**Hand-over after the customer visit**

The customer builds laboratory instruments in small series and sells them through dealers. They want a multilabel microplate reader with a two-magazine stacker. It goes to screening laboratories that leave a stack running overnight. They expect to sell 300 a year.

**What it must do**
- Measure fluorescence (from above and below the well), time-resolved fluorescence, luminescence and absorbance.
- Take ANSI/SLAS plates, 127.76 × 85.48 mm, wells at 9 mm. A filled plate weighs 0.2 kg and a stack is 20 standard plates, 4 kg. Single plates may be 22 mm tall with their lid.
- Bring a plate from its loading place to the farthest reading position in 3 s.
- Hold at least six excitation and six emission filters. Users swap filter sets without tools.
- Keep the plate at up to 45 °C.
- Read luminescence in a lit room with the magazines standing open at the top.

**Where it stands**
- Bench space is 660 mm deep, 550 mm wide and 570 mm high. Mass is at most 60 kg.
- Mains is 230 V through a C14 inlet, at most 400 VA. The PC connects by USB.
- Safety is to IEC 61010-1. No finger may reach a driven part.

**Service**
- Dealers' engineers must change the lamp and take up slack in the drives with hand tools, without disturbing the optics.

**Money and making**
- Factory cost should stay under €9,000, so that dealers can list it near €30,000.
- They are a machining and sheet-metal shop. Tooling money is €250,000 for the first five years.
- Their fitters are good, but none is an optical technician, so the optics must come into line as they are screwed together.

The designer's answer:

**1. What the brief loads**

A full stack weighs 20 × 0.2 kg = 4 kg, or 39 N. The outer wells of a 96-well plate lie 99 × 63 mm apart. The hard requirement is darkness: a photon counter must work beside two magazines that are open to the room.

**2. Move the plate, not the optics**

The head with its detector will weigh about 4.3 kg (estimate); a plate weighs 0.2 kg. A moving head would also drag its light guide along, and the detector below the plate would have to follow it. So the plate moves along both horizontal axes, and the head only rises 20 mm. A 25 mm plate passes 3.5 mm under the chamber's roof.

**3. Magazines side by side, served from below**

One magazine behind the other would add 99 mm to the 595 mm depth: 694 mm, over the limit. Side by side they stand at 167 mm pitch.

A gripper working from the top needs a mast and nearly 300 mm of vertical travel. Lifts under the magazines need 60 mm. Each lift carries a plate by its skirt on six arms. At the input it first takes the stack's weight off two sprung pawls. Solenoids then open the pawls against their springs alone.

**4. Belts for distance, screws for weight**

The longest move is 256 mm. In 3 s that is 85 mm/s, or 2,560 rpm on a 2 mm lead screw, where a stepper has little torque left. A 20-tooth GT2 pulley moves 40 mm a turn.

- **Plate axes:** 0.42 N m × 1.2/1.7 A ÷ 6.37 mm = 47 N at stall; I count on half, 23 N. About 2.1 kg (estimate) at 2 m/s² needs 4 N plus friction. The 12 mm rods with a 329 mm free span sag about 0.04 mm under it with the carriage in the middle.
- **Lifts:** 4.3 kg needs 42 N; the lead-screw motor gives 110 N. Two 8 mm rods guide each platform.
- **Head:** also about 42 N of 110 N, on two 12 mm columns with long ball bushes.
- **Emission slide:** 0.1 N m ÷ 7.2 mm = 14 N at stall, 7 N usable, against felt drag.
- **Aperture and flash slides:** 4 N usable for light acetal bars.
- **Mirror block:** 25 N by lead screw, on a 7 mm profile rail.
- **Filter wheel:** direct drive. A 73 g disc at 50 rad/s² needs about 0.002 N m of 0.05 N m.

**5. Keep lamp heat and room light away from the well**

A 75 W halogen lamp on the head would warm both plate and photomultiplier. It stands at the rear instead, and a liquid light guide brings its light. A xenon lamp on the head serves time-resolved work.

A light door hangs between stations and measuring place. A runner on the carrier lifts it, and it falls shut by itself. A stepper-driven shutter would be the eleventh axis, and two five-axis boards drive ten. The door's leaf weighs 71 × 414 × 1.5 mm × 2.7 g/cm³ ≈ 120 g, so its hinge seal must be very soft foam. Felt rings close the play round the emission slide, and an O-ring closes the tube's bore.

**6. Filters that come out by hand**

Eight 25.4 mm emission filters on a wheel would need a disc over 100 mm across, lifted off inside the head. A straight slide, 236 mm long and 47 mm wide, pulls out behind a side cover held by two thumb screws. The eight 15 mm excitation filters do fit a 70 mm wheel. Magnets hold it on its hub, and it lifts out through a loose hatch.

**7. Moulds outside, cutters inside**

€250,000 over 1,500 readers is €167 each. It goes mostly into the two shells and the side cover, in flame-retardant ABS: rounded outsides with seats, windows and a lap joint would cost hours to build from sheet. Castings for the head would need a die for every block, so those blocks are milled.

The 60 kg limit allows a plain plate frame: a 10 mm aluminium base (595 × 460 × 10 mm ≈ 7.4 kg before its openings), 8 mm steel walls and a 10 mm aluminium optics deck.

**8. Alignment without an optician**

Dowels place the head's fixed optical blocks. The deck's second dowel sits in a slot that takes up the walls' spacing. Each rod support turns on one dowel until the rod has set it in line. The mirror block and its rail stand against milled shoulders, and a collar sets the depth of each fibre end in the head.

**9. Power, leads and interlock**

A 200 W, 24 V supply feeds motors, heaters, fans and flash; a 100 W, 12 V supply feeds lamp and tube. A seven-core flat cable rolls in a groove in the base to the gantry, and loops serve the head. An open lid without its magazine, or a missing hatch or side cover, cuts the stepper motors and the solenoids and stops tube and flash.

**Making**
- **Injection-moulded, painted:** shells and side cover, with 4 mm and 3 mm walls; the shells' side openings need slides.
- **Routed:** base and optics deck, machined on both faces.
- **Milled 6061:** carriage, lift bodies and optical blocks; the optical blocks are anodised black.
- **Laser-cut, some folded:** walls, plinth, panels, solenoid cover and magazines.
- **Extruded, then milled:** plate guides and pawls, 1,200 of each a year.
- **Acetal:** slides, milled, with hobbed racks.
- **Bought:** motors, rods, bushes, belts, lenses, filters, lamps, tube, sensors, supplies and fans.

**Assembly**
1. Fit the Y motor, idler and lifts to the base, then the measuring table.
2. Build the gantry aside, set it in place and push the Y rods through it, then tighten the supports and fit the belts.
3. Add door sill, walls, door, plinth and both decks, then the boards.
4. Build the head on a clean bench and lower it onto its columns.
5. Fit lamp unit, rear panel and leads.
6. Lower the main shell, then the rear shell; add filter wheel, covers, lids and magazines.

**Service**

For the lamp, two screws free the rear shell and two free the lamp's shield; two more are slackened, and the lamp lifts out. A lid comes off once two set screws are slackened and its two hinge pins drawn. With magazines, lids and both shells off, a covered window in the side wall reaches the Y belt's tensioner.

**Check against the brief**
- **Size:** met. 595 deep, 492 wide over the thumb screws, 510 mm high with a handle raised.
- **Mass:** met, 52 kg.
- **Stack:** met. Nested plates make 19 × 12.05 + 14.35 = 243 mm; from the pawls they end at 260 mm in guides that reach 298 mm. Running a full stack overnight is to be tested.
- **22 mm plates:** met; 25 mm passes with the head raised.
- **3 s transfer:** to be tested, both from the stack and for a plate laid on by hand. With the lifts at 20 mm/s and the belts at 200 mm/s it would take 60/20 + 256/200 + 0.1 = 4.4 s. So the lifts come down at 40 mm/s and the belts run at 300 mm/s: 60/40 + 256/300 + 0.15 = 2.5 s, if the lift motor passes a test at 1,200 rpm. About 5 mm of travel remains beyond the farthest row and the output station.
- **Measuring modes:** all provided; sensitivity to be tested.
- **Filters:** met, eight and eight, removed without tools. Changing one filter in its seat needs a ring key.
- **45 °C:** to be tested, with 40 W above and 40 W below the plate.
- **Darkness in a lit room:** to be tested.
- **Fingers:** missed. The magazines' front slots are only 4 mm wide, but a hand can reach the lift down an empty magazine, which is open at the top and 129 × 87 mm inside. Each magazine needs a captive follower that rides on the stack and stops above the lift; how plates are loaded past it has to be worked out, and the model doesn't have it yet. With the lid open, the solenoids' plungers could be touched too, so a fixed sheet cover, notched for the pawls' pins, stands over them and ends 3 mm from the magazine. IEC 61010-1 is to be tested.
- **400 VA:** about 340 VA estimated, to be measured. The C14 inlet sits in the plinth's rear, and the rear panel has an opening for the USB socket.
- **Service:** met for the lamp and the Y belt. The X belt is tightened at its idler's slotted plate on the gantry. The Y rod runs close under that plate's two screws, so it isn't shown that a key can turn both through the window; if it can't, the screws must move before release. The main shell lifts only with the lids off, and hinge pins pressed in flush would hold them for good. So the pins have heads and are held by set screws; each is 19 mm long and slides out into the 129 mm between its lid's posts.
- **Optics without a technician:** to be tested. Dowels and seats place the head's fixed blocks. On its screws alone the mirror block could turn by 0.2 ÷ 7.2, or 1.6°, and throw the light 47 × 0.2 ÷ 7.2 = 1.3 mm aside at the plate, so the block and its rail have a milled shoulder each. The bottom fibre's two ends in the head are screwed in until their collars meet the tubes, 9.8 mm from the tip; that depth is to be tested. The condenser block can shift 0.25 mm on its screws, but its stop and lens shift together: the light still meets the guide, less 2 × 0.25 ÷ (π × 6) = 2.7% of its 12 mm beam.
- **Cost and tooling:** not costed; both must be worked out from quotes before release, extrusion dies included. Milled blocks, plain plate, a passive door, ten steppers on two identical boards, and moulds for three pieces only serve them.

**Weak spots**
- Glass lenses rule out absorbance at 260 and 280 nm. This stays open: the customer has to say whether they need it. If so, the lenses from the flash lamp to the detector must be fused silica.
- Crisp outer edges make the shells' corners thicker than their walls, so they may sink slightly.
- The plate hangs 94 mm ahead of the X rods' centre; its sag at mid-travel needs measuring.
- Harder felt could stall the emission slide, and stiffer foam could hold the door open. Purchasing orders both by grade: felt SAE F-13 of 0.18 g/cm³, and soft open-cell polyurethane foam of 4 kPa at most at 40% squeeze. Their drag has yet to be measured, against the slide's 7 N and the door's own weight.

design.py (build123d, millimetres) builds the pieces and their assembly, and ends with product, the parts list, where each made piece names the folder of its shop programs. Its other words: bodies: what moves as one, the first standing still; joins: how the copies of a body hold; joints: a tree, each at 0 in the pose drawn; stops: copies that meet at the end of a range; couples: gears, screws, belts and cables; followers: pushed along until they touch; springs: their two ends; cables: drawn only; order: each copy with the way it comes from, and how far; show: about six seconds of the product at work; yearly: how many are made in a year; spec: the ratings, loads, sizes and flows of such a product; drives: what moves each axis; tools: tool points with their payload. Part 1 of 6:

FILE: design.py
"""Multilabel microplate reader with a two-magazine stacker.

x runs from the rear (0) to the front, y across, z up from the bench. A gantry carries the plate from the
input magazine to the measuring head and on to the output magazine; two lifts pass it through the stacker deck.
"""

import functools
import math
from collections import defaultdict

from build123d import *


def sin(degrees):
    return math.sin(math.radians(degrees))


def cos(degrees):
    return math.cos(math.radians(degrees))


def tan(degrees):
    return math.tan(math.radians(degrees))


def grid(xs, ys):
    return [(x, y) for x in xs for y in ys]


def both(size, middle=0):
    return (middle - size, middle + size)


def toward(point, degrees, distance):
    return (point[0] + distance * cos(degrees), point[1] + distance * sin(degrees))


UP, DOWN, FRONT, REAR, RIGHT, LEFT = (0, 0, 1), (0, 0, -1), (1, 0, 0), (-1, 0, 0), (0, 1, 0), (0, -1, 0)

# ---- Standard sizes
PITCH = {2: 0.4, 2.5: 0.45, 3: 0.5, 4: 0.7, 5: 0.8, 6: 1}
CLEARANCE = {2: 2.4, 2.5: 2.9, 3: 3.4, 4: 4.5, 5: 5.5, 6: 6.6}
COUNTERBORE = {2: 4.2, 2.5: 5, 3: 6, 4: 8}
CAP_HEAD = {2: (3.8, 1.5), 2.5: (4.5, 2), 3: (5.5, 2.5), 4: (7, 3), 5: (8.5, 4)}  # head, key
BUTTON_HEAD = {3: (5.7, 2), 4: (7.6, 2.5), 5: (9.5, 3)}
SUNK_HEAD = 2.24  # ISO 10642, times the thread
LEAD_IN, EDGE_BREAK = 0.5, 0.3
ROD_SEAT, DOWEL_PRESS, DOWEL_SLIP = {4: 4.02, 5: 5.02, 8: 8.02, 12: 12.02}, {3: 2.98, 4: 3.98}, {3: 3.1, 4: 4.1}  # reamed or bored, by the shaft
FINE_PITCH = {5: 0.5, 16: 0.5, 27: 1}
GLASS_PLAY, WASHER_T = 0.1, 0.5
PLATE_L, PLATE_W, PLATE_H, PLATE_FLANGE, PLATE_R, WELL_PITCH = 127.76, 85.48, 14.35, 6.1, 3.2, 9  # ANSI/SLAS microplate
PLATE_SKIRT, PLATE_RECESS, TALL_PLATE = 1.2, 2.3, 25  # it stands on a thin skirt, its wells clear of the floor; the highest plate with its lid
NEMA = {17: (42.3, 31, 3, 4.5, 24), 11: (28, 23, 2.5, 2.5, 20)}  # side, screw pitch, thread, its depth, shaft
NEMA_PILOT, PILOT_BORE, NEMA_SHAFT, SHAFT_FLAT, MOTOR_SOCKET = 22, 22.1, 5, 2, 5
STANDOFF = {3: (5.5, 6, 6), 4: (7, 8, 10), 5: (8, 8, 9), 6: (10, 10, 18)}  # flats, stud, depth of the thread
BUSH = {"8": (8, 15, 24), "12": (12, 21, 30), "12 long": (12, 21, 57)}  # linear ball bushes: shaft, outside, length
BUSH_SEAT = {size: outside + 0.03 for size, (_, outside, _) in BUSH.items()}  # room for the retaining compound
COLLAR = {8: (16, 8, 4), 12: (22, 12, 5)}  # outside, length, set screw
SENSOR_D, SENSOR_L, SENSOR_NUT = 5, 25, (7, 2.5)  # barrel sensor M5 x 0.5; its nut's flats and height
RING_THREAD = {25.4: 27, 15: 16}  # retaining rings M27 x 1 and M16 x 0.5, by the filter
NUT_FLANGE, NUT_T, NUT_BARREL, NUT_BORE, NUT_L, NUT_PCD = 22, 3.5, 10.2, 10.4, 15, 16  # flanged nut Tr8 x 2
SCREW_D, SCREW_LEAD, SCREW_L = 8, 2, 72
BELT_PITCH, BELT_W, BELT_BACK, BELT_LAND, BELT_TOOTH, PULLEY_TEETH = 2, 6, 0.38, 0.26, 0.7, 20  # GT2
PULLEY_R = PULLEY_TEETH * BELT_PITCH / (2 * math.pi)
PULLEY_MID, PULLEY_SCREW_Z, IDLER_L = 11.5, 3.5, 10
CLAMP_L, CLAMP_T, CLAMP_SCREW = 24, 5, 5.5
BUFFER_T = 3

# ---- Shells
DEPTH, HALF_W, ROOF_Z, RIM_Z, WALL = 595, 230, 354, 68, 4
SIDE_LEAN, REAR_LEAN, FRONT_LEAN, STEEP, NOSE_SLOPE = 1.6, 1.2, 4, 30.5, 13
ROOF_END, ROOF_R, KNEE_R, NOSE_R, EDGE_R = 336, 58, 14, 48, 2.5
NOSE_AT = (408, 241)
SEAM_X, SEAM_GAP = 130, 1
LAP, LAP_T, LAP_PLAY = 5, 1.5, 1  # the lap's play takes up both mouldings' scatter
SIDE_SCREW_X, SIDE_SCREW_Z, SIDE_HEAD_D, SIDE_HEAD_H = (60, 323), 81, 13, 1.5
OPENING_Y, SILL_Z, SCOOP_Z, SCOOP_R, SILL_INSET = (-128, 207), 125, 114, 13, 3
SILL_Y = (OPENING_Y[0] + SILL_INSET, OPENING_Y[1] - SILL_INSET)  # short of the opening, so that the mould shuts on a slope above it
HATCH_X, HATCH_Y, HATCH_R, HATCH_T, HATCH_SEAT, HATCH_LEDGE = (6, 122), (-90, 74), 30, 3, 2, 10
REAR_WINDOW = ((-172, 172), (171, 308))  # y, z
SLIDE_WINDOW = ((208, 298), (155, 243))  # x, z: the way to the emission slide
COVER_AT, COVER_L, COVER_H, COVER_PROUD, COVER_R, COVER_WALL, COVER_DRAFT = (270, 157), 150, 178, 24, 20, 3, 1
COVER_SCREWS, INSERT_D = [(50, 25), (50, -41)], 4
REED, REED_FLANGE, REED_SCREW, REED_OFFSET = (23, 7, 6), 3, 7, 6.5  # reed switch beside its flange; its magnet faces one end
COVER_MAGNET, COVER_MAGNET_GAP, COVER_SWITCH, HATCH_SWITCH = (8, 3), 0.5, (311.5, 206.5), (-53, -23.5)  # on the optics deck; on the condenser block
BUTTON_AT, BUTTON_D, BUTTON_L, BUTTON_HOLE, SURROUND_D, SURROUND_T = (469, -174), 27, 20, 22.5, 56, 1
NAME_PLATE_AT, NAME_PLATE, NAME_RECESS = (127, 91), (157, 23, 0.5), (158, 24, 0.8)

# ---- Lids
LID_W, LID_PITCH, LID_OPEN, LID_END_Z = 165, 167, 119, 129
LID_PIVOT_X, LID_PIVOT_DEEP, LID_TAIL, LID_SHELL_PLAY = 426.5, 11.5, 16.5, 1.2  # the open lid stays clear of the shell, wherever its screws put that
LID_STOP, LID_STOP_SCREW = 14, (4, 8)  # the open lid's tail bears on a set screw in each hinge post, so far behind the pivot
RIB_T, RIB_DEEP, RIB_INSET, RIB_SHORT, LINER_T, LID_PIN = 6, 7, 1, 10, 1.5, 4
HINGE_PIN, HINGE_PIN_OUT = (18, 6, 1), 1.5  # length, head and its height; the head stands off the post, so that a screwdriver gets under it
POST_T, POST_X, POST_FOOT, POST_NECK, POST_GUSSET, POST_SCREWS, POST_SENSOR_Z = 10, (400, 432.5), 8, 425.5, (417, 201), (405, 412.5), 197
POST_BOSS = (434.2, 4)  # x, half height: it brings the magazine's sensor within range
LID_SENSOR_AT, LID_SENSOR_OUT, LID_TARGET = (30, 146), 2.5, (12, 5)
STATION_X, STATION_Y = 484.5, (-44, -44 + LID_PITCH)  # input and output magazine
RIB_Y = LID_W / 2 - RIB_INSET - RIB_T / 2
POST_Y = RIB_Y - RIB_T / 2 - 0.8 - POST_T / 2

# ---- Plinth and frame
FOOT_D, FOOT_H, FOOT_STUD, FEET = 20, 15, 18, grid((40, 521), both(191))
PLINTH_T, PLINTH_X, PLINTH_Y, PLINTH_SIDE, PLINTH_FRONT, PLINTH_H = 2, (24, 541), 200, 74, 80, 46.5
PLINTH_SCREWS = grid((140, 420), both(191))  # the mains stay shut in when the feet come off
BASE_Z, BASE_CHAMFER, BASE_REBATE = (62, 72), 4, 4.7
GATE_RELIEF = (8, 14, 0.8)  # into the base's edge, wide, under the shells' rims
WALL_T, WALL_Y, REAR_WALL_X, FRONT_WALL_X = 8, 207.5, 42, 567.5
FRAME_Y = WALL_Y + WALL_T
DECK_X, DECK_Z, STACKER_X, STACKER_Z = (13, 432), (162, 172), 420, 158
WALL_FOOT_SCREWS, WALL_DECK_SCREWS, WALL_STACKER_SCREWS, WALL_DOWEL_X = (90, 250, 400, 550), (60, 225, 385), (450, 550), 350
WALL_WINDOWS, WALL_WINDOW, WALL_COVER, WALL_COVER_SCREW = grid((125, 290), (114,)), (130, 44), (154, 54, 2), 71  # the way to the belts
END_WALL_SCREWS = (-178, -60, 100, 178)
DECK_LAP_SCREWS, DECK_SLOT = [(426, y) for y in (-160, -44, 40, 123)], 2
CABLE_SLOT = ((24, 39), (-45, 45))
CABLE_HOLE, CABLE_BUSH, BUSH_KERB = 12, 16, 8
GANTRY_HOLE, TABLE_HOLE, STACKER_HOLE = (215, -40), (300, -30), (535, 40)  # none of them over a supply
RIBBON_Y, RIBBON, RIBBON_PITCH, RIBBON_GROOVE = -128, (7, 1), 1.27, ((225, 425), 16, 3)  # flat cable to the gantry: cores, thickness
RIBBON_CLAMP, RIBBON_CLAMP_X = (12, 14, 2.5), (-22, 255)  # on the gantry and in the groove
BULKHEAD_X, BULKHEAD_TOP, BULKHEAD_T, BULKHEAD_FOOT = 398, 238, 1.5, 18
BULKHEAD_SCREWS, BULKHEAD_HOLES = [(387, y) for y in (-50, 80, 190)], grid((-150, STATION_Y[0] + POST_Y, STATION_Y[1] - POST_Y), (POST_SENSOR_Z,))
PANEL_T, PANEL_Y, PANEL_Z, PANEL_FLANGE, PANEL_SCREWS = 2, 185, (DECK_Z[0] - 4, 315), 14, (-150, -75, 75, 150)
FAN_S, FAN_T, FAN_PITCH, FAN_BORE, FAN_HUB, FANS = 80, 25, 71.5, 76.4, 35, [(-60, 262), (120, 262)]
INLET_AT, INLET_CUT, INLET_DEEP = (-120, 42), (47.5, 27.5), 24  # IEC C14 inlet with switch and fuse
EARTH_AT, EARTH_STUD, BASE_EARTH_AT, TERMINAL_T = (85, -165), (4, 12), (150, -150), 0.8
SUPPLIES = {24: ((250, -125), (215, 115, 30), (150, 50)), 12: ((210, 125), (129, 97, 30), (105, 77))}  # place, size, screw pitch
SUPPLY_SCREWS = {24: (4, 5, 4), 12: (3, 4, 3)}  # thread, screw's length, how far a screw may enter
TERMINAL_L, TERMINAL_H = 17, 14

# ---- Plate transport
PLATE_Z, REACH = 129, 94
GANTRY_X = STATION_X - REACH
Y_RANGE = (-261, 2)
Y_ROD_Y, Y_ROD_Z, Y_BELT_Z, Y_PULLEY_X, Y_IDLER_X = 173, 100, 84, 60, 440
Y_MOTOR_TURN = -45  # its screws stand before and behind the rear wall
X_ROD_X, X_ROD_Z, X_BELT_X, X_BELT_Z, X_PULLEY_Y, X_IDLER_Y = 19, 135.5, -55, 136, -138, 172
END_L, END_W, END_Z, SHELF_X, SHELF_Z = 60, 30, (74, 146), -45, (121, 133)
SHELF_SCREWS = grid((-38,), both(8))
X_SENSOR_AT, Y_BUFFER_Z, Y_SENSOR_AT = (-24, -149), 85, (110, -Y_ROD_Y)
SUPPORT_L, SUPPORT_W, SUPPORT_TOP, SUPPORT_SCREW, DOWEL_OUT = 16, 22, 110, 7, 8
SUPPORT_X = (GANTRY_X + Y_RANGE[0] - END_L / 2 - BUFFER_T - SUPPORT_L / 2, GANTRY_X + Y_RANGE[1] + END_L / 2 + BUFFER_T + SUPPORT_L / 2)
Y_BELT_Y = Y_ROD_Y - END_W / 2 - PULLEY_R - BELT_BACK
BRACKET_T, IDLER_ARM, IDLER_SLOT = 6, 17, 4
TENSION_Y, TENSION_W, TENSION_END, TENSION_SCREW_X, TENSION_SLOT, TENSION_HEAD = Y_BELT_Y - 14, 16, 304, (318, 346), 10, 6  # at the wall's front window
TENSION_RELIEF = (12, 3)
JACK_X, JACK, JACK_SCREWS, JACK_SCREW = 292, (12, 32, 8), grid((0,), (-10, -20)), (4, 20)
CARRIAGE_L, CARRIAGE_W, CARRIAGE_Z, CARRIAGE_LIP, X_CLAMP_Y = 64, 54, (125, 146), 43, 15
X_LIMIT = Y_ROD_Y - END_W / 2 - BUFFER_T - CARRIAGE_W / 2
X_RANGE = (-X_LIMIT - STATION_Y[0], X_LIMIT - STATION_Y[0])
CARRIER_Z, CARRIER_FRONT, CARRIER_W, CARRIER_PLAY, CARRIER_LEDGE = (126, 138), 57, 150, 0.8, 5
CARRIER_SCREWS, NEST_R, NEST_LEAD_IN, NEST_RELIEF = grid((38,), both(18)), 3, 1.5, (5.6, 1.7)
FINGER_Z, FINGER_T, FINGER_ARM, FINGER_L, FINGER_W, FINGER_NOSE = 130, 7.8, 15, 21.5, 5, 4
FINGER_RANGE, FINGER_POCKET, FINGER_BACK, FINGER_SHOULDER = (-5, 10), (15.8, 9), 7.3, 8
FINGER_PLAY = (FINGER_SHOULDER - FINGER_T) / 2
FINGER_PIVOT = toward(toward((PLATE_W / 2 - PLATE_R, PLATE_L / 2 - PLATE_R), 45, PLATE_R), -45, FINGER_ARM)
FINGER_SPRING_X, FINGER_SPRING_Y, FINGER_SPRING_Z = (1, FINGER_BACK + 2), -20, 134
FINGER_SPRING_D, FINGER_SPRING_WIRE, FINGER_SPRING_FREE = 4, 0.4, 15.5

# ---- Light door between the stations and the measuring place
DOOR_PIVOT, DOOR_L, DOOR_T, DOOR_Y, DOOR_BORE, DOOR_CURL = (366, 158.6), 71, 1.5, WALL_Y - 0.7, 3.2, 270
DOOR_OPEN, DOOR_SHUT = 4.35, 32.2  # degrees under level
RUNNER_T, RUNNER_X, RUNNER_BEAK, RUNNER_TOP, RUNNER_SCREWS = 3, (-56, 56), (64, 150), PLATE_Z + TALL_PLATE + 0.8, both(50)
SILL_T, DOOR_SILL_LIP, DOOR_SILL_SHELF, DOOR_SILL_SCREW = 1.5, (424, 123), 111, (24, 100)
DOOR_SEAT, DOOR_SEAT_SPAN, HINGE_SEAL, FOAM_SQUEEZE = (3, 6), (5, 67), (6, 4), 0.5
HINGE_SEAL_GRADE = "soft open-cell polyurethane, 4 kPa at most at 40 percent squeeze"

# ---- Measuring place
AXIS_X, AXIS_Y, BOTTOM_READ_Y = 260, 10, 36
TABLE_L, TABLE_W, TABLE_Z, TABLE_POSTS = 168, 240, (117, 123), grid(both(76), both(112))
HEATER, HEATER_WINDOW, ROOF_PLATE_Z = (136, 200, 0.5), (46, 108), (DECK_Z[0] - 4.5, DECK_Z[0] - 2)
HEATER_HOLE = (AXIS_X + 56, AXIS_Y - 74)
DETECTOR_X, DETECTOR_Y, DETECTOR_H, DETECTOR_SCREWS, BOTTOM_SOCKET_Z = both(20), (-16, 52), 25, grid(both(14), (20,)), -5
AMP, AMP_HOLES, AMP_PLUG, AMP_SPACER, BOARD_T, DIODE_SEAL = (36, 24), grid(both(11), (8,)), (-11, -8), 3, 1.6, (12, 18, 4)
SOCKET_D, SOCKET_L, FERRULE_D, FERRULE_BORE, FERRULE_L, FERRULE_IN = 16, 38, 7, 7.1, 22, 12
LENSES, LENS_EDGE, GLASS_INDEX = [(6, 10), (14, 20), (14, 25), (20, 30), (20, 60), (25, 40), (25, 70)], 1.5, 1.517  # plano-convex: diameter, focal length
LENS_BORE = {d: d + GLASS_PLAY for d, _ in LENSES}

# ---- Lifts
LIFT_STROKE, LIFT_Z, LIFT_L, LIFT_W, LIFT_EAR, LIFT_SCREW_Y, LIFT_ROD_Y = 60, (52, 114), 44, 90, 12, 51, 32
LIFT_ROD_Z, LIFT_ROD_SEAT, RAM_D, RAM_Z, PLATFORM = 19, 3, 22, 59.5, (62, 100, 7)
LIFT_SENSOR, PLATE_SENSOR, LIFT_SENSOR_Z, LEAD_HOLE = (16, 33), (16, -33), LIFT_Z[1] - 0.5, 6.5
SENSOR_SHELF, SENSOR_NOTCH = 6, (10.5, 21, 84)  # x, y, z where each front corner is cut away, so that a sensor's barrel and nut stand free
SIDE_ARM, END_ARM, ARM_Y, ARM_PLAY, ARM_R = (45.5, 10), (66.5, 8), both(28), 1.5, 5.5  # reach and width of the arms that carry a plate by its skirt
LIP_H, LIP_PLAY, LIP_LEAD_IN = 3.5, 0.3, 2

# ---- Magazines
MAG_L, MAG_W, MAG_H, MAG_T, MAG_RETURN, MAG_SLACK = 99, 158, 299, 1.5, 22, 0.4
MAG_TABS, TAB_W, TAB_H, MAG_PLAY = both(28), 16, 4, (0.3, 0.5)
MAG_PIN_D, MAG_PIN_L, MAG_PIN_Y, MAG_PIN_TIP, MAG_PIN_THREAD = 8, 33, 77, (1.5, 9), 10
BORE_L, BORE_W, BORE_R, FLARE_ANGLE = 87, 128.6, 2.6, 30  # round the ANSI/SLAS footprint
MAG_IN_X, MAG_IN_Y = MAG_L / 2 - MAG_T, MAG_W / 2 - MAG_T
GUIDE_Z, GUIDE_T, GUIDE_LEGS, GUIDE_SCREW_Y, GUIDE_SCREW_Z, GUIDE_FLARES, GUIDE_R = (23, MAG_H - 1), 3, (53, 73), 70, (50, 213), (1, 2.5), 1
GUARD_T, GUARD_Z, GUARD_HALF, GUARD_STEP = 2, (0.5, MAG_H - 1), (65.5, 75), 40  # narrow below the step, between the pawls' pins
SIGHT_SLOT, SIGHT_SLOTS = (118, 4), grid(range(-30, 31, 15), (90, 220))  # too narrow for a finger
CATCH_H, CATCH_FLOOR, CATCH_BACK, CATCH_PLAY, CATCH_SCREW, CATCH_FLARES, PIN_WINDOW, GUARD_PIN = 22.5, 3, 75.7, 0.3, (61, 5.5), (1.5, 1), (69.2, 15.4, 6.5), (68.5, 3)
CATCH_DOWEL, CATCH_DOWEL_L = (60, 16), 6  # level with the pawl's tip: the flat back of the shell sets the two tips' distance
PAWL_L, PAWL_PIVOT, PAWL_R, PAWL_TIP, PAWL_OPEN, PAWL_SLOT = 63, (72.5, 6), 2.7, (62.2, 16), 15, (13, 18)
PAWL_LEDGE, PAWL_LIP, PAWL_SLOT_R = PLATE_SKIRT, (64.5, 21), 2.5
PAWL_HEEL, PAWL_TAIL = (BORE_W / 2 + 1, 11), ((69.3, 71.4), 22)
PAWL_PIN, PAWL_PIN_L, PAWL_SPRING, SPRING_Y, SPRING_D, SPRING_WIRE = (68, 15), 40, (16, 14), (67.5, 76.5), 3.6, 0.3
SPRING_COILS, SPRING_FREE = 8, 12
STRIP_Y, STRIP_T, STRIP_W, STRIP_SCREW_Z, STRIP_TRAVEL, STRIP_JOG = 67.5, 1.5, (8, 5), (60, 250), 11, (271, 8)
RAMP_ANGLE, RAMP_L = 18, 12.5
STRIP_LUG, STRIP_TAB, STRIP_EYE = 6, (6, 6.5), (3.75, 1.5)  # where the tab is bent up; its width and length; its hole's place and size
STRIP_SPRING_Z, STRIP_SPRING_D, STRIP_SPRING_WIRE, STRIP_SPRING_COILS, STRIP_SPRING_FREE = (92, 124), 5, 0.4, 25, 19  # pulls 1.4 to 2.6 N
STRIP_SPRING_AT, ANCHOR_D, ANCHOR_L = (STRIP_LUG + 1.5 * STRIP_T, STRIP_Y + 2 * STRIP_T + STRIP_EYE[0]), 3, 12
ANCHOR_Z = STRIP_SPRING_Z[0] - ANCHOR_D / 2
RING_AT, RING_D, RING_HOLE = (-1, MAG_H + 10), 19, 13.5
HANDLE_Z, HANDLE_L, HANDLE_W, HANDLE_LIP, HANDLE_GAP, HANDLE_BUSH = MAG_H - 10, 59, 17, 9, 1, 8
HANDLE_REST = math.degrees(math.atan2(MAG_H - HANDLE_Z, MAG_IN_X) + math.asin(HANDLE_W / 2 / math.hypot(MAG_H - HANDLE_Z, MAG_IN_X)))
SOLENOID_X, SOLENOID_Y, SOLENOID, SOLENOID_AXIS, SOLENOID_STROKE, SOLENOID_SCREW = 545, 40, (30, 16, 14), 7.9, 3, 7.5
SEAT_T, SEAT_SCREW, PLUNGER_GAP = 6, 12, 0.7
SEAT_FRONT, HOOD_T, HOOD_X, HOOD_Y, HOOD_TOP, HOOD_SCREW, HOOD_LEAD = 9, 1, (-5.5, 2), (65.5, 76), 23, 22, (8, 17)  # the solenoids' cover; it steps back for the pawls' pins

# ---- Measuring head, from the optical axis at its underside
HEAD_Z, HEAD_STROKE, BEAM_Z = DECK_Z[1] + 3, 20, 15
BODY_X, BODY_Y, BODY_H, BODY_FLOOR, LUG_X, LUG_W, CUBE_X, CUBE = (-41, 26), (-83, 70), 28, 3, -88, 30, -60, 10
CELL, MIRROR_W, MIRROR_Y, MIRROR_Z, WING_X, MIRROR = 24, 28, (-42, 36), (4, 27), -34.5, (26, 22, 1)
PRISM, PRISMS, PRISM_ROOF, OUTLET_APERTURE = 8, [(-8.5, BEAM_Z), (0, 8)], 19, (0.7, 0.3)  # x, z: lamp light to the bottom fibre, and its answer
COLLIMATOR_D, COLLIMATOR_L, COLLIMATOR_SPIGOT, COLLIMATOR_LENS, COLLIMATOR_BORE = 10, 22, (8, 9), 3, 5.5
FIBRE_THREAD, FIBRE_FOCUS = (6, 12), 12.2  # from the collimator's mouth: its lens throws the fibre's 1 mm core into the hole over the prism
FIBRE_COLLAR = (9, 2)  # outside, length; it meets the collimator's rear end
RAIL_HALF, RAIL_SHOULDER, BLOCK_SHOULDER = (3.5, 8.5), 1, 3  # half the widths of rail and carriage; heights of the shoulders beside them
RAIL_X, RAIL_L, RAIL_H, RAIL_TOP, RAIL_SINK = -24, 75, 8, 4.8, 2.3  # profile rail, size 7
RAIL_SCREWS, RAIL_BLOCK_SCREWS = (-30, -15, 0, 15, 30), grid(both(6), both(4))
MIRROR_SCREW_Z, MIRROR_SCREW_L, MIRROR_NUT, MIRROR_PLATE_T, MIRROR_PLATE_SCREWS = 19, 80, (9, 10), 3, grid((-4,), (8, 21))
NOSE_D, NOSE_L, NOSE_BORE, NOSE_MOUTH, NOSE_PILOT, NOSE_PILOT_H, NOSE_SCREW, NOSE_LEAD_IN, SEAL_T = 34, 29.5, 16, 9, 18, 2, 13.2, 2, 3
LID_PLATE_T, LID_PLATE_SCREWS, LID_PLATE_DOWELS = 10, grid((-33, 8), (-75, 65)), [(18, -75), (-14, 64)]
COLUMN_X, COLUMN_Y, COLUMN_SEAT, BRIDGE_Z, BRIDGE = -69, both(50), 4, (302, 312), (46, 130)
RIDER, RIDER_SCREWS, HEAD_SENSOR_Y = (30, 132, 57), grid(both(8), both(27)), -30
MODULE, PINION_TEETH, PINION_W, PINION_HUB, BACKLASH = 0.8, 18, 5, (12, 7), 0.08
PINION_R = MODULE * PINION_TEETH / 2
SLIDE_T, RACK_T, SLIDE_STEP, RACK_X, SLIDE_PLAY, WAY_T, WAY_SENSOR = 8, 5, -22, -30, 0.15, 21, (-27, 33)
PINION_X = RACK_X - PINION_R
EMISSION_SEATS, EMISSION_PITCH, EMISSION_L, EMISSION_EDGE, EMISSION_FILTER, STOP_AT = 8, 28, 236, 16, (25.4, 3.5), (-17.5, -14)
WIPER, WIPER_SEAT, WIPER_LEAD_IN = (25, 31, 3), (31.2, 2.4), 1.5  # felt ring: bore, outside, thickness; the slide squeezes it by 15 %
WIPER_GRADE = "soft felt SAE F-13, 0.18 g/cm3"
APERTURE_PITCH, APERTURE_L, APERTURE_EDGE, FOIL, FOIL_Z, FOIL_SCREWS = 10, 52, 10, (13, 44, 0.3), 5.5, [(4, -10), (-4, 10)]
FLASH_PITCH, FLASH_L, FLASH_EDGE, SMALL_FILTER, STOP_RING_T = 18, 58, 11, (15, 3.5), 2.5
WAY_X, WAY_Y, WAY_SCREWS, WAY_DOWELS = -53, 58, [*grid((21,), both(30)), *grid((-45,), both(45))], [(-45, -28), (21, 14)]
TOWER, TOWER_SHELF, TOWER_SCREWS, TOWER_DOWELS = (45, 104, 24), 12, grid(both(19), both(46.5)), [(10, -46.5), (-18.5, 20)]
TUBE_Z, TUBE_BORE, TUBE_BLOCK_Y, TUBE_BLOCK_H, TUBE_END_Y, TUBE_SCREW_Y = 29, 33, 43, 51, 35, 39.5
TUBE_SEAL, TUBE_GROOVE, TUBE_GROOVE_Y = (31, 4), 38.4, (-36, -30.6)  # the O-ring is squeezed 10 % or more all round on any base of 31.7 to 32.7
TUBE_GLASS, TUBE_BASE, TUBE_SOCKET, TUBE_BASE_Y = (28.5, 61), (32.2, 19), (31.8, 38), -30  # 28 mm side-window tube on a JEDEC B11-88 base
TUBE_BORE_Z = TUBE_Z + (TUBE_BORE - TUBE_BASE[0]) / 2  # pressed onto the bore's floor, the base is centred in its seal
DISCRIMINATOR_Z, COAX_PLUG = 37.5, (13, -7)
FLASH_SCREWS, FLASH_DOWELS, FLASH_LAMP, FLASH_LAMP_SCREW = grid((3, -37), both(52.5)), grid((-7,), both(52.5)), (30, 44, 56), 27
WAY_Z = BODY_H + LID_PLATE_T
TOWER_Z = WAY_Z + WAY_T

# ---- Lamp unit, from the beam at the wheel housing's face, y downward
LAMP_AT, LAMP_BLOCK_X, LAMP_BLOCK_Y, WHEEL_HOUSING_T = (86, 21, 303), (-70, 24), (-20, 42), 32
CONDENSER_T, CONDENSER_TOP, CONDENSER_STEP, LAMP_STOP = 36, -30, 10, 6
WHEEL_D, WHEEL_T, WHEEL_R, WHEEL_SEATS, WHEEL_GAP, WHEEL_INDEX_R, WHEEL_POCKET = 70, 7, 23, 8, 1, 33, (73, 17)
HUB_D, HUB_L, HUB_SPIGOT, HUB_PIN_R, MAGNET, MAGNET_R = 21, 13, (8, 6), 7.3, (5, 3), 8
CAP_X, CAP_Z, CAP_H, CAP_DOWELS = (-66, 19), (-6, 26), 22, grid((-50, 10), (22,))
LAMP_BLOCK_SCREWS, LAMP_FOOT, WHEEL_SOCKET_Z, WHEEL_SOCKET_SCREW_Z = grid((-64, 18), (-14, 34)), grid((-38, 2), (24.5,)), 19, 27.5
LAMP_POST_X, LAMP_POST_L, LAMP_RIM, LAMP_L, LAMP_PLATE_T, HEAT_FILTER, HEAT_FILTER_PLAY = both(33), 20, (50, 2), 42, 1.5, (25, 4), (0.6, 0.2)
FILTER_CLIP, CUT_OUT, CUT_OUT_AT, CUT_OUT_SCREW = (76, 30, 0.5), (16, 12), (4, -23), 12
HOUSE_X, HOUSE_END, HOUSE_T, HOUSE_FOOT, HOUSE_SCREWS, HOUSE_SLOT = 43, -118, 1.5, 18, grid(both(25), (-107,)), 4
SHIELD_SCREWS = grid((-25, 12), (-22,))
LAMP_SHELF_X, LAMP_SHELF_Y, LAMP_SHELF_T, LAMP_SHELF_POSTS = (39, 152), (-101, 68), 4, [(55, -25), (144, -25), (45, 61), (144, 61)]

# ---- Boards, each from its corner
BOARD_POST = 8
CONTROLLER_AT, CONTROLLER, USB_Y = (15, -208), (110, 155), 55
DRIVER_AT, DRIVER = [(128, -208), (286, -208)], (90, 130)
BOARD_INSET = 5
DRIVER_ROWS = [19 + 23 * k for k in range(5)]
MOTOR_PLUG_X, HOME_PLUG_X, LINK_PLUG, POWER_PLUG = 84, 71, (8, 85), (8, 35)
CONTROLLER_PLUGS = {
    "24 V": (22, 147), "12 V": (40, 147), "lamp": (58, 147), "heater 1": (75.5, 147), "heater 2": (92.5, 147),
    "fan 1": (22, 133), "fan 2": (34, 133), "solenoid 1": (46, 133), "solenoid 2": (58, 133), "flash": (46, 94), "tube": (34, 104),
    "power 1": (103, 103), "power 2": (103, 88), "link 1": (103, 62), "link 2": (103, 45), "counter": (103, 28), "covers": (103, 74),
    "amplifier 1": (17, 7), "amplifier 2": (30, 7), "amplifier 3": (43, 7), "button": (54, 7), "lids": (65, 7), "magazines": (77, 7), "plates": (92, 7),
}
LAMP_PINS, COVER_PINS = 7.62, 3  # from pin to pin; from one switch's pair of pins to the other's


# ---- Features

ON_BASE = (Align.CENTER, Align.CENTER, Align.MIN)
CUT = Mode.SUBTRACT


def level(points, z):
    return [(x, y, z) for x, y in points]


def moved(points, dx, dy):
    return [(x + dx, y + dy) for x, y in points]


def block(xs, ys, zs, r=0, about=Axis.Z, mode=Mode.ADD):
    """A box between the limits, its edges along one axis rounded."""
    low = [min(s) for s in (xs, ys, zs)]
    box = Solid.make_box(*(max(s) - min(s) for s in (xs, ys, zs)), Plane(low))
    add(box.fillet(r, box.edges().filter_by(about)) if r else box, mode=mode)


def prism(corners, plane, span, mode=Mode.ADD):
    """An outline of corners (u, v) or (u, v, radius), drawn out along the plane's normal."""
    face = Face(Wire.make_polygon([c[:2] for c in corners]))
    for corner in corners:
        if len(corner) > 2:
            face = face.fillet_2d(corner[2], [face.vertices().sort_by_distance((*corner[:2], 0))[0]])
    add(Solid.extrude(plane.offset(span[0]) * face, plane.z_dir * (span[1] - span[0])), mode=mode)


def rod(d, zs, at=(0, 0), mode=Mode.ADD):
    with Locations((*at, min(zs))):
        Cylinder(d / 2, abs(zs[1] - zs[0]), align=ON_BASE, mode=mode)


def drill(points, d, depth, way=DOWN):
    with Locations(*[Plane(p, z_dir=way) for p in points]):
        Cylinder(d / 2, depth, align=ON_BASE, mode=CUT)


def countersink(points, d, to, way=DOWN):
    with Locations(*[Plane(p, z_dir=way) for p in points]):
        Cone(d / 2, to / 2, (d - to) / 2, align=ON_BASE, mode=CUT)


def seat(points, d, depth, way=DOWN):
    """A fitting bore with a lead-in."""
    drill(points, d, depth, way)
    countersink(points, d + 2 * LEAD_IN, d, way)


def tap(points, m, depth, way=DOWN):
    """A blind thread, its core drilled three pitches deeper."""
    drill(points, m, depth, way)
    drill(points, round(m - PITCH[m], 2), depth + 3 * PITCH[m], way)


def clear(points, m, depth, way=DOWN, sink=0):
    """A screw's clearance hole, counterbored by sink."""
    drill(points, CLEARANCE[m], depth, way)
    if sink:
        drill(points, COUNTERBORE[m], sink, way)


def sunk(points, m, depth, way=DOWN):
    clear(points, m, depth, way)
    countersink(points, SUNK_HEAD * m, CLEARANCE[m], way)


def flare(xs, ys, r, z, size, way, angle=45):
    """Widens the mouth of a rectangular bore at the height z, where it opens that way."""
    deep = size / tan(angle)
    with BuildSketch(Plane((sum(xs) / 2, sum(ys) / 2, z - way[2] * deep), FRONT, way)) as bore:
        RectangleRounded(xs[1] - xs[0], ys[1] - ys[0], r)
    extrude(bore.sketch, amount=deep, taper=-angle, mode=CUT)


def motor_screws(size, x=0, y=0):
    return moved(grid(both(NEMA[size][1] / 2), both(NEMA[size][1] / 2)), x, y)


def flange(plane, a, b, angle, t, outline):
    """Bends a flange of inside radius t up from the edge a-b of a sheet that lies on the plane, left of the edge.
    The outline is a length, or corners (along the edge, out from the bend). Gives the flange's plane."""
    a, b = plane.from_local_coords((*a, 0)), plane.from_local_coords((*b, 0))
    along, up = (a - b).normalized(), plane.z_dir
    axis = Axis(b + up * 2 * t, along)
    add(Solid.revolve(Face(Wire.make_polygon([a, b, b + up * t, a + up * t])), angle, axis))
    leaf = Plane(Vertex(b).rotate(axis, angle).center(), along, up.rotate(axis, angle))
    width = (a - b).length
    prism([(0, 0), (width, 0), (width, outline), (0, outline)] if isinstance(outline, (int, float)) else outline, leaf, (0, t))
    return leaf


# ---- Shells and covers

def crossing(p, a, q, b):
    """Where the line through p at angle a meets the line through q at angle b."""
    return toward(p, a, ((q[0] - p[0]) * sin(b) - (q[1] - p[1]) * cos(b)) / sin(b - a))


def nose_line(inset):
    return toward(NOSE_AT, 90 - NOSE_SLOPE, -inset), -NOSE_SLOPE


def front_line(inset):
    return toward((DEPTH, RIM_Z), FRONT_LEAN, -inset), FRONT_LEAN - 90


def half_width(z, inset=0):
    return HALF_W - inset / cos(SIDE_LEAN) - (z - RIM_Z) * tan(SIDE_LEAN)


def front_x(z, inset=0):
    return crossing(*front_line(inset), (0, z), 0)[0]


def on_nose(x, inset=0):
    return crossing(*nose_line(inset), (x, 0), 90)


LID_PIVOT = on_nose(LID_PIVOT_X, LID_PIVOT_DEEP)
OPENING_X = toward(toward(LID_PIVOT, 90 - NOSE_SLOPE, LID_PIVOT_DEEP), -NOSE_SLOPE, -LID_PIVOT_DEEP * tan(LID_OPEN / 2) - LID_SHELL_PLAY)[0]
LID_STOP_AT = toward(toward(LID_PIVOT, LID_OPEN + 90 - NOSE_SLOPE, LID_PIVOT_DEEP - WALL), LID_OPEN - NOSE_SLOPE, -LID_STOP)
LID_STOP_WAY = Vector(sin(LID_OPEN - NOSE_SLOPE), 0, -cos(LID_OPEN - NOSE_SLOPE))  # square to the open lid's tail
SILL_X = front_x(SCOOP_Z) - (SILL_Z - SCOOP_Z)
SILL_LIP = SILL_X - 1.5
BUTTON_PLANE = Plane((BUTTON_AT[0], BUTTON_AT[1], on_nose(BUTTON_AT[0])[1]), RIGHT, (sin(NOSE_SLOPE), 0, cos(NOSE_SLOPE)))
COVER_PLANE = Plane((COVER_AT[0], half_width(COVER_AT[1]), COVER_AT[1]), FRONT, (0, cos(SIDE_LEAN), sin(SIDE_LEAN)))
NAME_PLANE = Plane((front_x(NAME_PLATE_AT[1], NAME_RECESS[2]), *NAME_PLATE_AT), RIGHT, (cos(FRONT_LEAN), 0, sin(FRONT_LEAN)))
SIDE_SEAT_Y = HALF_W - 2


@functools.cache
def skin(inset):
    """The body inside the outer skin, or inside a surface that lies inset under it."""
    low = RIM_Z - (2 if inset else 0)
    lines = [((0, low), 0), (toward((0, RIM_Z), -REAR_LEAN, inset), 90 - REAR_LEAN), ((0, ROOF_Z - inset), 0),
             (toward((ROOF_END, ROOF_Z), STEEP, -inset), STEEP - 90), nose_line(inset), front_line(inset)]
    heel, back, brow, knee, nose, toe = [crossing(*a, *b) for a, b in zip(lines, lines[1:] + lines[:1])]
    top = ROOF_Z - inset
    with BuildPart() as body:
        prism([heel, toe, (*nose, NOSE_R - inset), (*knee, KNEE_R + inset), brow, back], Plane.XZ, both(HALF_W + 5))
        prism([(-half_width(low, inset), low), (half_width(low, inset), low), (half_width(top, inset), top, ROOF_R - inset),
               (-half_width(top, inset), top, ROOF_R - inset)], Plane.YZ, (-5, DEPTH + 5), Mode.INTERSECT)
        if inset in (0, WALL):
            def is_crease(edge):
                straight, way = edge.geom_type == GeomType.LINE, edge.tangent_at(0)
                blend = straight and (abs(way.X) > 0.999 or abs(way.Y) > 0.999 and edge.center().Z < top - 1)
                return edge.bounding_box().max.Z > RIM_Z + 1 and not blend
            fillet(body.edges().filter_by(is_crease), WALL / 2 if inset else EDGE_R)
    return body.part


def ahead_of(x):
    return Solid.make_box(DEPTH, 3 * HALF_W, 2 * ROOF_Z, Plane((x, -1.5 * HALF_W, 0)))


def side_screw_holes(x):
    for side in (-1, 1):
        drill([(x, side * (HALF_W + 1), SIDE_SCREW_Z)], SIDE_HEAD_D + 1, HALF_W + 1 - SIDE_SEAT_Y, (0, -side, 0))
        drill([(x, side * SIDE_SEAT_Y, SIDE_SCREW_Z)], 6.6, WALL, (0, -side, 0))  # wide, for the shell's shrinkage


@functools.cache
def main_shell_moulding():
    with BuildPart() as shell:
        add(skin(0) & ahead_of(SEAM_X + SEAM_GAP / 2))
        add((skin(LAP_T + LAP_PLAY) & ahead_of(SEAM_X - LAP)) - ahead_of(SEAM_X + 2))  # lip under the rear shell
        block((0, DEPTH), both(HALF_W), (0, RIM_Z), mode=CUT)
        add(skin(WALL), mode=CUT)
        prism([(SILL_LIP, SILL_Z), (SILL_LIP, SILL_Z - 1.5), (front_x(SCOOP_Z) - 2, SCOOP_Z - 3.5), (front_x(SILL_Z) - 2, SILL_Z)], Plane.XZ, [-y for y in SILL_Y])  # sill
        (y0, y1), draft = OPENING_Y, (ROOF_Z - SILL_Z) * tan(0.6)
        prism([(y0, SILL_Z), (y1, SILL_Z), (y1 + draft, ROOF_Z), (y0 - draft, ROOF_Z)], Plane.YZ, (OPENING_X, DEPTH), CUT)  # opening for the lids
        with BuildPart(mode=CUT):  # finger scoop under the lids
            prism([(SILL_X, SILL_Z), (SILL_X + SCOOP_R, SILL_Z - SCOOP_R), (DEPTH + 5, SILL_Z - SCOOP_R), (DEPTH + 5, SILL_Z)], Plane.XZ, [-y for y in SILL_Y])
            block((SILL_X, DEPTH + 5), SILL_Y, (SCOOP_Z - 0.5, SCOOP_Z + 4 * SCOOP_R), SCOOP_R, Axis.X, Mode.INTERSECT)
        (y, z), (length, height, deep) = NAME_PLATE_AT, NAME_RECESS
        low, high = both(height / 2, z)
        prism([(front_x(low, deep), low), (DEPTH, low), (DEPTH, high), (front_x(high, deep), high)], Plane.XZ, both(length / 2, -y), CUT)  # recess for the name plate
        block(SLIDE_WINDOW[0], (HALF_W - 15, HALF_W), SLIDE_WINDOW[1], 4, Axis.Y, CUT)
        side_screw_holes(SIDE_SCREW_X[1])
    return shell.part


def make_main_shell():
    with BuildPart() as shell:
        add(main_shell_moulding())
        drill([BUTTON_PLANE.origin], BUTTON_HOLE, WALL + 1, -BUTTON_PLANE.z_dir)
        drill([COVER_PLANE.from_local_coords((x, -z, 0)) for x, z in COVER_SCREWS], INSERT_D, WALL + 1, -COVER_PLANE.z_dir)
    return shell.part


def hatch_outline(grow):
    (x0, x1), (y0, y1) = HATCH_X, HATCH_Y
    return [(x0 - grow, y0 - grow, 3), (x1 + grow, y0 - grow, 3), (x1 + grow, y1 + grow, HATCH_R + grow), (x0 - grow, y1 + grow, 3)]


def lap_room():
    """What the rear shell leaves free to lap over the main shell."""
    return skin(LAP_T) & ahead_of(SEAM_X - LAP - LAP_PLAY)


def make_rear_shell():
    with BuildPart() as shell:
        add(skin(0) - ahead_of(SEAM_X - SEAM_GAP / 2))
        add(skin(WALL), mode=CUT)
        add(lap_room(), mode=CUT)
        recess = hatch_outline(0.5)
        prism([(0, recess[0][1]), *recess[1:3], (0, recess[3][1])], Plane.XY, (ROOF_Z - HATCH_SEAT, ROOF_Z + 1), CUT)
        prism(hatch_outline(-HATCH_LEDGE), Plane.XY, (ROOF_Z - WALL - 1, ROOF_Z), CUT)
        block((-1, 15), *REAR_WINDOW, 8, Axis.X, CUT)
        side_screw_holes(SIDE_SCREW_X[0])
    return shell.part


def make_hatch():
    with BuildPart() as hatch:
        prism(hatch_outline(0), Plane.XY, (0, HATCH_T))
    return hatch.part


def cover_body(inset):
    low, top = -1 if inset else 0, COVER_PROUD - inset
    x, y, lean = COVER_L / 2 - inset, COVER_H / 2 - inset, tan(COVER_DRAFT)
    with BuildPart() as body:
        prism([(-y + low * lean, low), (y - low * lean, low), (y - top * lean, top, COVER_R - inset), (-y + top * lean, top, COVER_R - inset)], Plane.YZ, both(COVER_L))
        prism([(-x + low * lean, low), (x - low * lean, low), (x - (top + 1) * lean, top + 1), (-x + (top + 1) * lean, top + 1)], Plane.XZ, both(COVER_H), Mode.INTERSECT)
        if inset:  # the end walls' inside corners
            fillet([edge for edge in body.edges() if abs(edge.center().X) > x / 2 and edge.center().Z > 0], COVER_WALL / 2)
    return body.part


COVER_MAGNET_AT = (COVER_SWITCH[0] - REED_OFFSET - COVER_AT[0], COVER_AT[1] - DECK_Z[1] - REED[2] / 2, COVER_MAGNET_GAP)


def make_side_cover():
    (d, t), deep = COVER_MAGNET, COVER_PROUD - COVER_WALL - COVER_MAGNET_GAP
    with BuildPart() as cover:
        add(cover_body(0) - cover_body(COVER_WALL))
        with Locations(*[(x, -z, 0) for x, z in COVER_SCREWS]):  # screw bosses
            Cone(3.6, 4, COVER_PROUD - 1, align=ON_BASE)
            Cone(1.7, 2, COVER_PROUD, align=ON_BASE, mode=CUT)
        with Locations(COVER_MAGNET_AT):  # cored boss for the interlock's magnet
            Cone(d / 2 + 1.4, d / 2 + 1.8, deep + 1, align=ON_BASE)
            Cone(d / 2 - 0.4, d / 2 - 0.7, deep, align=ON_BASE, mode=CUT)
        drill([COVER_MAGNET_AT], d + 0.2, t, UP)
    return cover.part


def make_button_surround():
    with BuildPart() as ring:
        rod(SURROUND_D, (0, SURROUND_T))
        drill([(0, 0, 0)], BUTTON_HOLE, SURROUND_T, UP)
    return ring.part


def make_name_plate():
    with BuildPart() as plate:
        block(both(NAME_PLATE[0] / 2), both(NAME_PLATE[1] / 2), (0, NAME_PLATE[2]), 1)
    return plate.part


def lid_band(outer, inner, tail, short):
    """The closed lid's section between two depths under the skin, about its pivot."""
    def side(inset):
        start = toward(toward(LID_PIVOT, 90 - NOSE_SLOPE, LID_PIVOT_DEEP - inset), -NOSE_SLOPE, -tail)
        end = toward(toward((front_x(LID_END_Z), LID_END_Z), FRONT_LEAN, -inset), 90 + FRONT_LEAN, short)
        return [start, (*crossing(*nose_line(inset), *front_line(inset)), NOSE_R - inset), end]
    return [(c[0] - LID_PIVOT[0], c[1] - LID_PIVOT[1], *c[2:]) for c in side(outer) + side(inner)[::-1]]


def make_lid_skin():
    with BuildPart() as lid:
        prism(lid_band(0, WALL, LID_TAIL, 0), Plane.XZ, both(LID_W / 2))
    return lid.part


def make_lid_liner():
    with BuildPart() as liner:
        prism(lid_band(WALL, WALL + LINER_T, -8, 2), Plane.XZ, both(RIB_Y - RIB_T / 2 - 0.5))
    return liner.part


def make_lid_target():
    side, t = LID_TARGET
    with BuildPart() as target:  # steel for the lid's sensor
        block(both(side / 2), both(side / 2), (0, t), 2)
    return target.part


def make_lid_rib():
    with BuildPart() as rib:
        prism(lid_band(WALL, WALL + RIB_DEEP, 8, RIB_SHORT), Plane.XZ, both(RIB_T / 2))
        with Locations(Plane.XZ):
            Cylinder(5.5, RIB_T)  # hinge eye
        drill([(0, RIB_T / 2, 0)], LID_PIN + 0.2, RIB_T, LEFT)
    return rib.part


def make_hinge_post():
    (x0, x1), z0, (px, pz), (gx, gz), (face, half) = POST_X, DECK_Z[1], LID_PIVOT, POST_GUSSET, POST_BOSS
    boss = [(x1, POST_SENSOR_Z - half - 2), (face, POST_SENSOR_Z - half), (face, POST_SENSOR_Z + half), (x1, POST_SENSOR_Z + half + 5)]
    with BuildPart() as post:
        prism([(x0, z0), (x1, z0), *boss, (x1, pz + 4.5, 4), (px - 5, pz + 4.5, 4), (px - 5, pz - 5), (POST_NECK, pz - 10), (POST_NECK, gz + 5, 2),
               (gx, gz, 2), (gx, z0 + POST_FOOT), (x0, z0 + POST_FOOT)], Plane.XZ, both(POST_T / 2))
        drill([(px, POST_T / 2, pz)], ROD_SEAT[LID_PIN], POST_T, LEFT)
        drill([(x1, 0, pz)], 3, x1 - px, REAR)  # set screw that holds the hinge pin
        clear([(x, 0, z0) for x in POST_SCREWS], 4, POST_FOOT, UP)
        drill([(face, 0, POST_SENSOR_Z)], SENSOR_D, face - gx, REAR)
        drill([(LID_STOP_AT[0], 0, LID_STOP_AT[1])], LID_STOP_SCREW[0], face - gx, LID_STOP_WAY)
    return post.part


# ---- Plinth and frame

PLINTH_VENTS = grid((330, 400), range(-42, 60, 12))


def supply_holes(volts):
    return grid(*(both(pitch / 2) for pitch in SUPPLIES[volts][2]))

def make_plinth():
    (x0, x1), y, t = PLINTH_X, PLINTH_Y, PLINTH_T
    floor = Plane.XY.offset(FOOT_H)

    def rise(angle):
        return (PLINTH_H - 2 * t * (1 - cos(angle)) - t * cos(angle)) / sin(angle)

    side, front, rear = rise(PLINTH_SIDE), rise(PLINTH_FRONT), rise(90)
    side_out, front_out, notch = side * cos(PLINTH_SIDE), front * cos(PLINTH_FRONT), 1.5
    with BuildPart() as tray:
        block(PLINTH_X, both(y), (FOOT_H, FOOT_H + t))
        outline = [(0, 0), (x1 - x0, 0), (x1 - x0 + notch, notch), (x1 - x0 + notch + front_out, side), (-notch, side), (-notch, notch)]
        flange(floor, (x1, y), (x0, y), PLINTH_SIDE, t, outline)
        flange(floor, (x0, -y), (x1, -y), PLINTH_SIDE, t, [(x1 - x0 - u, v) for u, v in outline[::-1]])
        for a, b, angle, high in (((x1, -y), (x1, y), PLINTH_FRONT, front), ((x0, y), (x0, -y), 90, rear)):
            flange(floor, a, b, angle, t, [(0, 0), (2 * y, 0), (2 * y + 3, 3), (2 * y + 3 + side_out, high), (-3 - side_out, high), (-3, 3)])
        block((x0 - 3 * t, x0), both(INLET_CUT[0] / 2, INLET_AT[0]), both(INLET_CUT[1] / 2, INLET_AT[1]), 1, Axis.X, CUT)
        clear(level(FEET, FOOT_H), 6, t, UP)
        clear(level(PLINTH_SCREWS, FOOT_H), 4, t, UP)
        drill(level([EARTH_AT], FOOT_H), EARTH_STUD[0], t, UP)
        for volts, (at, _, _) in SUPPLIES.items():
            clear(level(moved(supply_holes(volts), *at), FOOT_H), SUPPLY_SCREWS[volts][0], t, UP)
        with BuildSketch(floor):  # vents
            with Locations(*PLINTH_VENTS):
                SlotOverall(50, 5)
        extrude(amount=t, mode=CUT)
    return tray.part


WALL_BASE_SCREWS = [*grid(WALL_FOOT_SCREWS, both(WALL_Y + WALL_T / 2)), *grid((REAR_WALL_X + WALL_T / 2, FRONT_WALL_X + WALL_T / 2), END_WALL_SCREWS)]
SUPPORT_SCREWS = grid(SUPPORT_X, [y + d for y in both(Y_ROD_Y) for d in both(SUPPORT_SCREW)])
TENSION_SCREWS, JACK_FEET = grid(TENSION_SCREW_X, (TENSION_Y,)), moved(JACK_SCREWS, JACK_X, TENSION_Y)
Y_MOTOR_SCREWS = [toward((Y_PULLEY_X, Y_BELT_Y), Y_MOTOR_TURN + corner, NEMA[17][1] / 2 / cos(45)) for corner in range(45, 360, 90)]
LIFT_SCREWS = grid((STATION_X,), [y + d for y in STATION_Y for d in both(LIFT_SCREW_Y)])
FLOOR_HOLES, FIBRE_HOLE = [GANTRY_HOLE, TABLE_HOLE, STACKER_HOLE], (AXIS_X, AXIS_Y + BOTTOM_READ_Y)
SUPPORTS, DECK_DOWELS = grid(SUPPORT_X, both(Y_ROD_Y)), grid((WALL_DOWEL_X,), both(WALL_Y + WALL_T / 2))
WALL_COVER_SCREWS = [(x + d, z) for x, z in WALL_WINDOWS for d in both(WALL_COVER_SCREW)]


def make_base_plate():
    low, top = BASE_Z
    t = top - low
    with BuildPart() as base:
        block((0, DEPTH), both(HALF_W), (low, RIM_Z), BASE_CHAMFER + 1)
        chamfer(base.edges().group_by(Axis.Z)[0], BASE_CHAMFER)
        chamfer(base.edges().group_by(Axis.Z)[-1], EDGE_BREAK)
        block((BASE_REBATE, DEPTH - BASE_REBATE), both(HALF_W - BASE_REBATE), (RIM_Z, top), 2)  # locates the shells
        reach, wide, deep = GATE_RELIEF
        for x in (0, DEPTH):  # room for what is left of each shell's gate
            block(both(reach, x), both(wide / 2), (RIM_Z - deep, top), 6, mode=CUT)
        clear(level(WALL_BASE_SCREWS + SUPPORT_SCREWS + LIFT_SCREWS, low), 4, t, UP, 4.5)
        countersink(level(WALL_BASE_SCREWS, low), COUNTERBORE[4] + 2 * EDGE_BREAK, COUNTERBORE[4], UP)  # where fingers lift it
        drill(level(FEET, top), 6, t)
        drill(level(TENSION_SCREWS + JACK_FEET + moved(TABLE_POSTS, AXIS_X, AXIS_Y) + PLINTH_SCREWS + [BASE_EARTH_AT], top), 4, t)
        drill(level(SUPPORTS + DECK_DOWELS, top), DOWEL_PRESS[4], t)
        drill(level([Y_SENSOR_AT], top), SENSOR_D, t)
        drill([(Y_PULLEY_X, Y_BELT_Y, top)], PILOT_BORE, t)
        clear(level(Y_MOTOR_SCREWS, top), 3, t, DOWN, 3.5)
        drill(level([*FLOOR_HOLES, FIBRE_HOLE], top), CABLE_BUSH, t)
        block(RIBBON_GROOVE[0], both(RIBBON_GROOVE[1] / 2, RIBBON_Y), (top - RIBBON_GROOVE[2], top), 6, mode=CUT)  # the flat cable rolls in this
        block(*CABLE_SLOT, BASE_Z, 6, mode=CUT)
        for y in STATION_Y:
            block(both(LIFT_L / 2 + 0.2, STATION_X), both(LIFT_W / 2 + 0.2, y), BASE_Z, 6, mode=CUT)
    return base.part


def make_side_wall():
    x0, x1, z0 = REAR_WALL_X, FRONT_WALL_X + WALL_T, BASE_Z[1]
    with BuildPart() as wall:
        prism([(x0, z0), (x1, z0), (x1, STACKER_Z), (STACKER_X - 1, STACKER_Z), (STACKER_X - 1, DECK_Z[0]), (x0, DECK_Z[0])], Plane.XZ, both(WALL_T / 2))
        tap([(x, 0, z0) for x in WALL_FOOT_SCREWS], 4, 12, UP)
        tap([(x, 0, DECK_Z[0]) for x in WALL_DECK_SCREWS], 4, 12)
        tap([(x, 0, STACKER_Z) for x in WALL_STACKER_SCREWS], 4, 12)
        drill([(WALL_DOWEL_X, 0, DECK_Z[0])], DOWEL_PRESS[4], 11)
        drill([(WALL_DOWEL_X, 0, z0)], DOWEL_SLIP[4], DOWEL_OUT + 1, UP)
        drill([(DOOR_PIVOT[0], WALL_T / 2, DOOR_PIVOT[1])], DOWEL_PRESS[3], WALL_T, LEFT)
        drill([(x, WALL_T / 2, SIDE_SCREW_Z) for x in SIDE_SCREW_X], 5, WALL_T, LEFT)
        drill([(x, WALL_T / 2, z) for x, z in WALL_COVER_SCREWS], 4, WALL_T, LEFT)
        for x, z in WALL_WINDOWS:
            block(both(WALL_WINDOW[0] / 2, x), both(WALL_T), both(WALL_WINDOW[1] / 2, z), 6, Axis.Y, CUT)
    return wall.part


def make_wall_cover():
    length, high, t = WALL_COVER
    with BuildPart() as cover:
        block(both(length / 2), both(high / 2), (0, t), 4)
        clear([(x, 0, t) for x in both(WALL_COVER_SCREW)], 4, t)
    return cover.part


def end_wall(top):
    block(both(WALL_T / 2), both(WALL_Y - 0.2), (BASE_Z[1], top))
    tap([(0, y, BASE_Z[1]) for y in END_WALL_SCREWS], 4, 12, UP)
    tap([(0, y, top) for y in END_WALL_SCREWS], 4, 12)


def make_rear_wall():
    with BuildPart() as wall:
        end_wall(DECK_Z[0])
    return wall.part


LID_SENSORS, LID_BUFFER_Z = moved(grid(STATION_Y, (0,)), *LID_SENSOR_AT), 144


def make_front_wall():
    with BuildPart() as wall:
        end_wall(STACKER_Z)
        drill([(WALL_T / 2, y, z) for y, z in LID_SENSORS], SENSOR_D, WALL_T, REAR)
    return wall.part


def board_holes(size):
    return grid((BOARD_INSET, size[0] - BOARD_INSET), (BOARD_INSET, size[1] - BOARD_INSET))


DECK_SCREWS = [*grid(WALL_DECK_SCREWS, both(WALL_Y + WALL_T / 2)), *grid((REAR_WALL_X + WALL_T / 2,), END_WALL_SCREWS)]
COLUMNS = moved(grid((COLUMN_X,), COLUMN_Y), AXIS_X, AXIS_Y)
HINGE_POST_Y = [y + d for y in STATION_Y for d in both(POST_Y)]
BOARDS = [("Controller board", CONTROLLER_AT, CONTROLLER), *[("Driver board", at, DRIVER) for at in DRIVER_AT]]
BOARD_SCREWS = [p for _, at, size in BOARDS for p in moved(board_holes(size), *at)]


def make_optics_deck():
    low, top = DECK_Z
    t = top - low
    with BuildPart() as deck:
        block(DECK_X, both(FRAME_Y + 1.5), DECK_Z, 3)
        clear(level(DECK_SCREWS, top), 4, t, DOWN, 4.5)
        clear(level(DECK_LAP_SCREWS, top), 4, t, DOWN, 4)
        drill(level(DECK_DOWELS[:1], top), DOWEL_SLIP[4], t)
        with BuildSketch(Plane.XY.offset(low)):  # a slot for the second dowel takes up the walls' spacing
            with Locations(DECK_DOWELS[1]):
                SlotCenterToCenter(DECK_SLOT, DOWEL_SLIP[4], rotation=90)
        extrude(amount=t, mode=CUT)
        seat([(AXIS_X, AXIS_Y, top)], NOSE_D + 1, t)
        seat(level(COLUMNS, top), ROD_SEAT[12], COLUMN_SEAT)
        sunk(level(COLUMNS, low), 5, t, UP)
        drill(level(grid(POST_SCREWS, HINGE_POST_Y) + BULKHEAD_SCREWS, top), 4, t)
        drill(level(LAMP_SHELF_POSTS, top), 5, t)
        drill(level(BOARD_SCREWS + moved(TABLE_POSTS, AXIS_X, AXIS_Y) + moved(grid(both(REED_SCREW), (0,)), *COVER_SWITCH), top), 3, t)
        drill(level([HEATER_HOLE], top), CABLE_BUSH, t)
        block(*CABLE_SLOT, DECK_Z, 6, mode=CUT)
        tap([(DECK_X[0], y, (low + top) / 2) for y in PANEL_SCREWS], 4, 10, FRONT)
    return deck.part


STACKER_SCREWS = [*grid(WALL_STACKER_SCREWS, both(WALL_Y + WALL_T / 2)), *grid((FRONT_WALL_X + WALL_T / 2,), END_WALL_SCREWS)]
SEAT_SCREWS = grid((SOLENOID_X,), both(SEAT_SCREW, STATION_Y[0]))
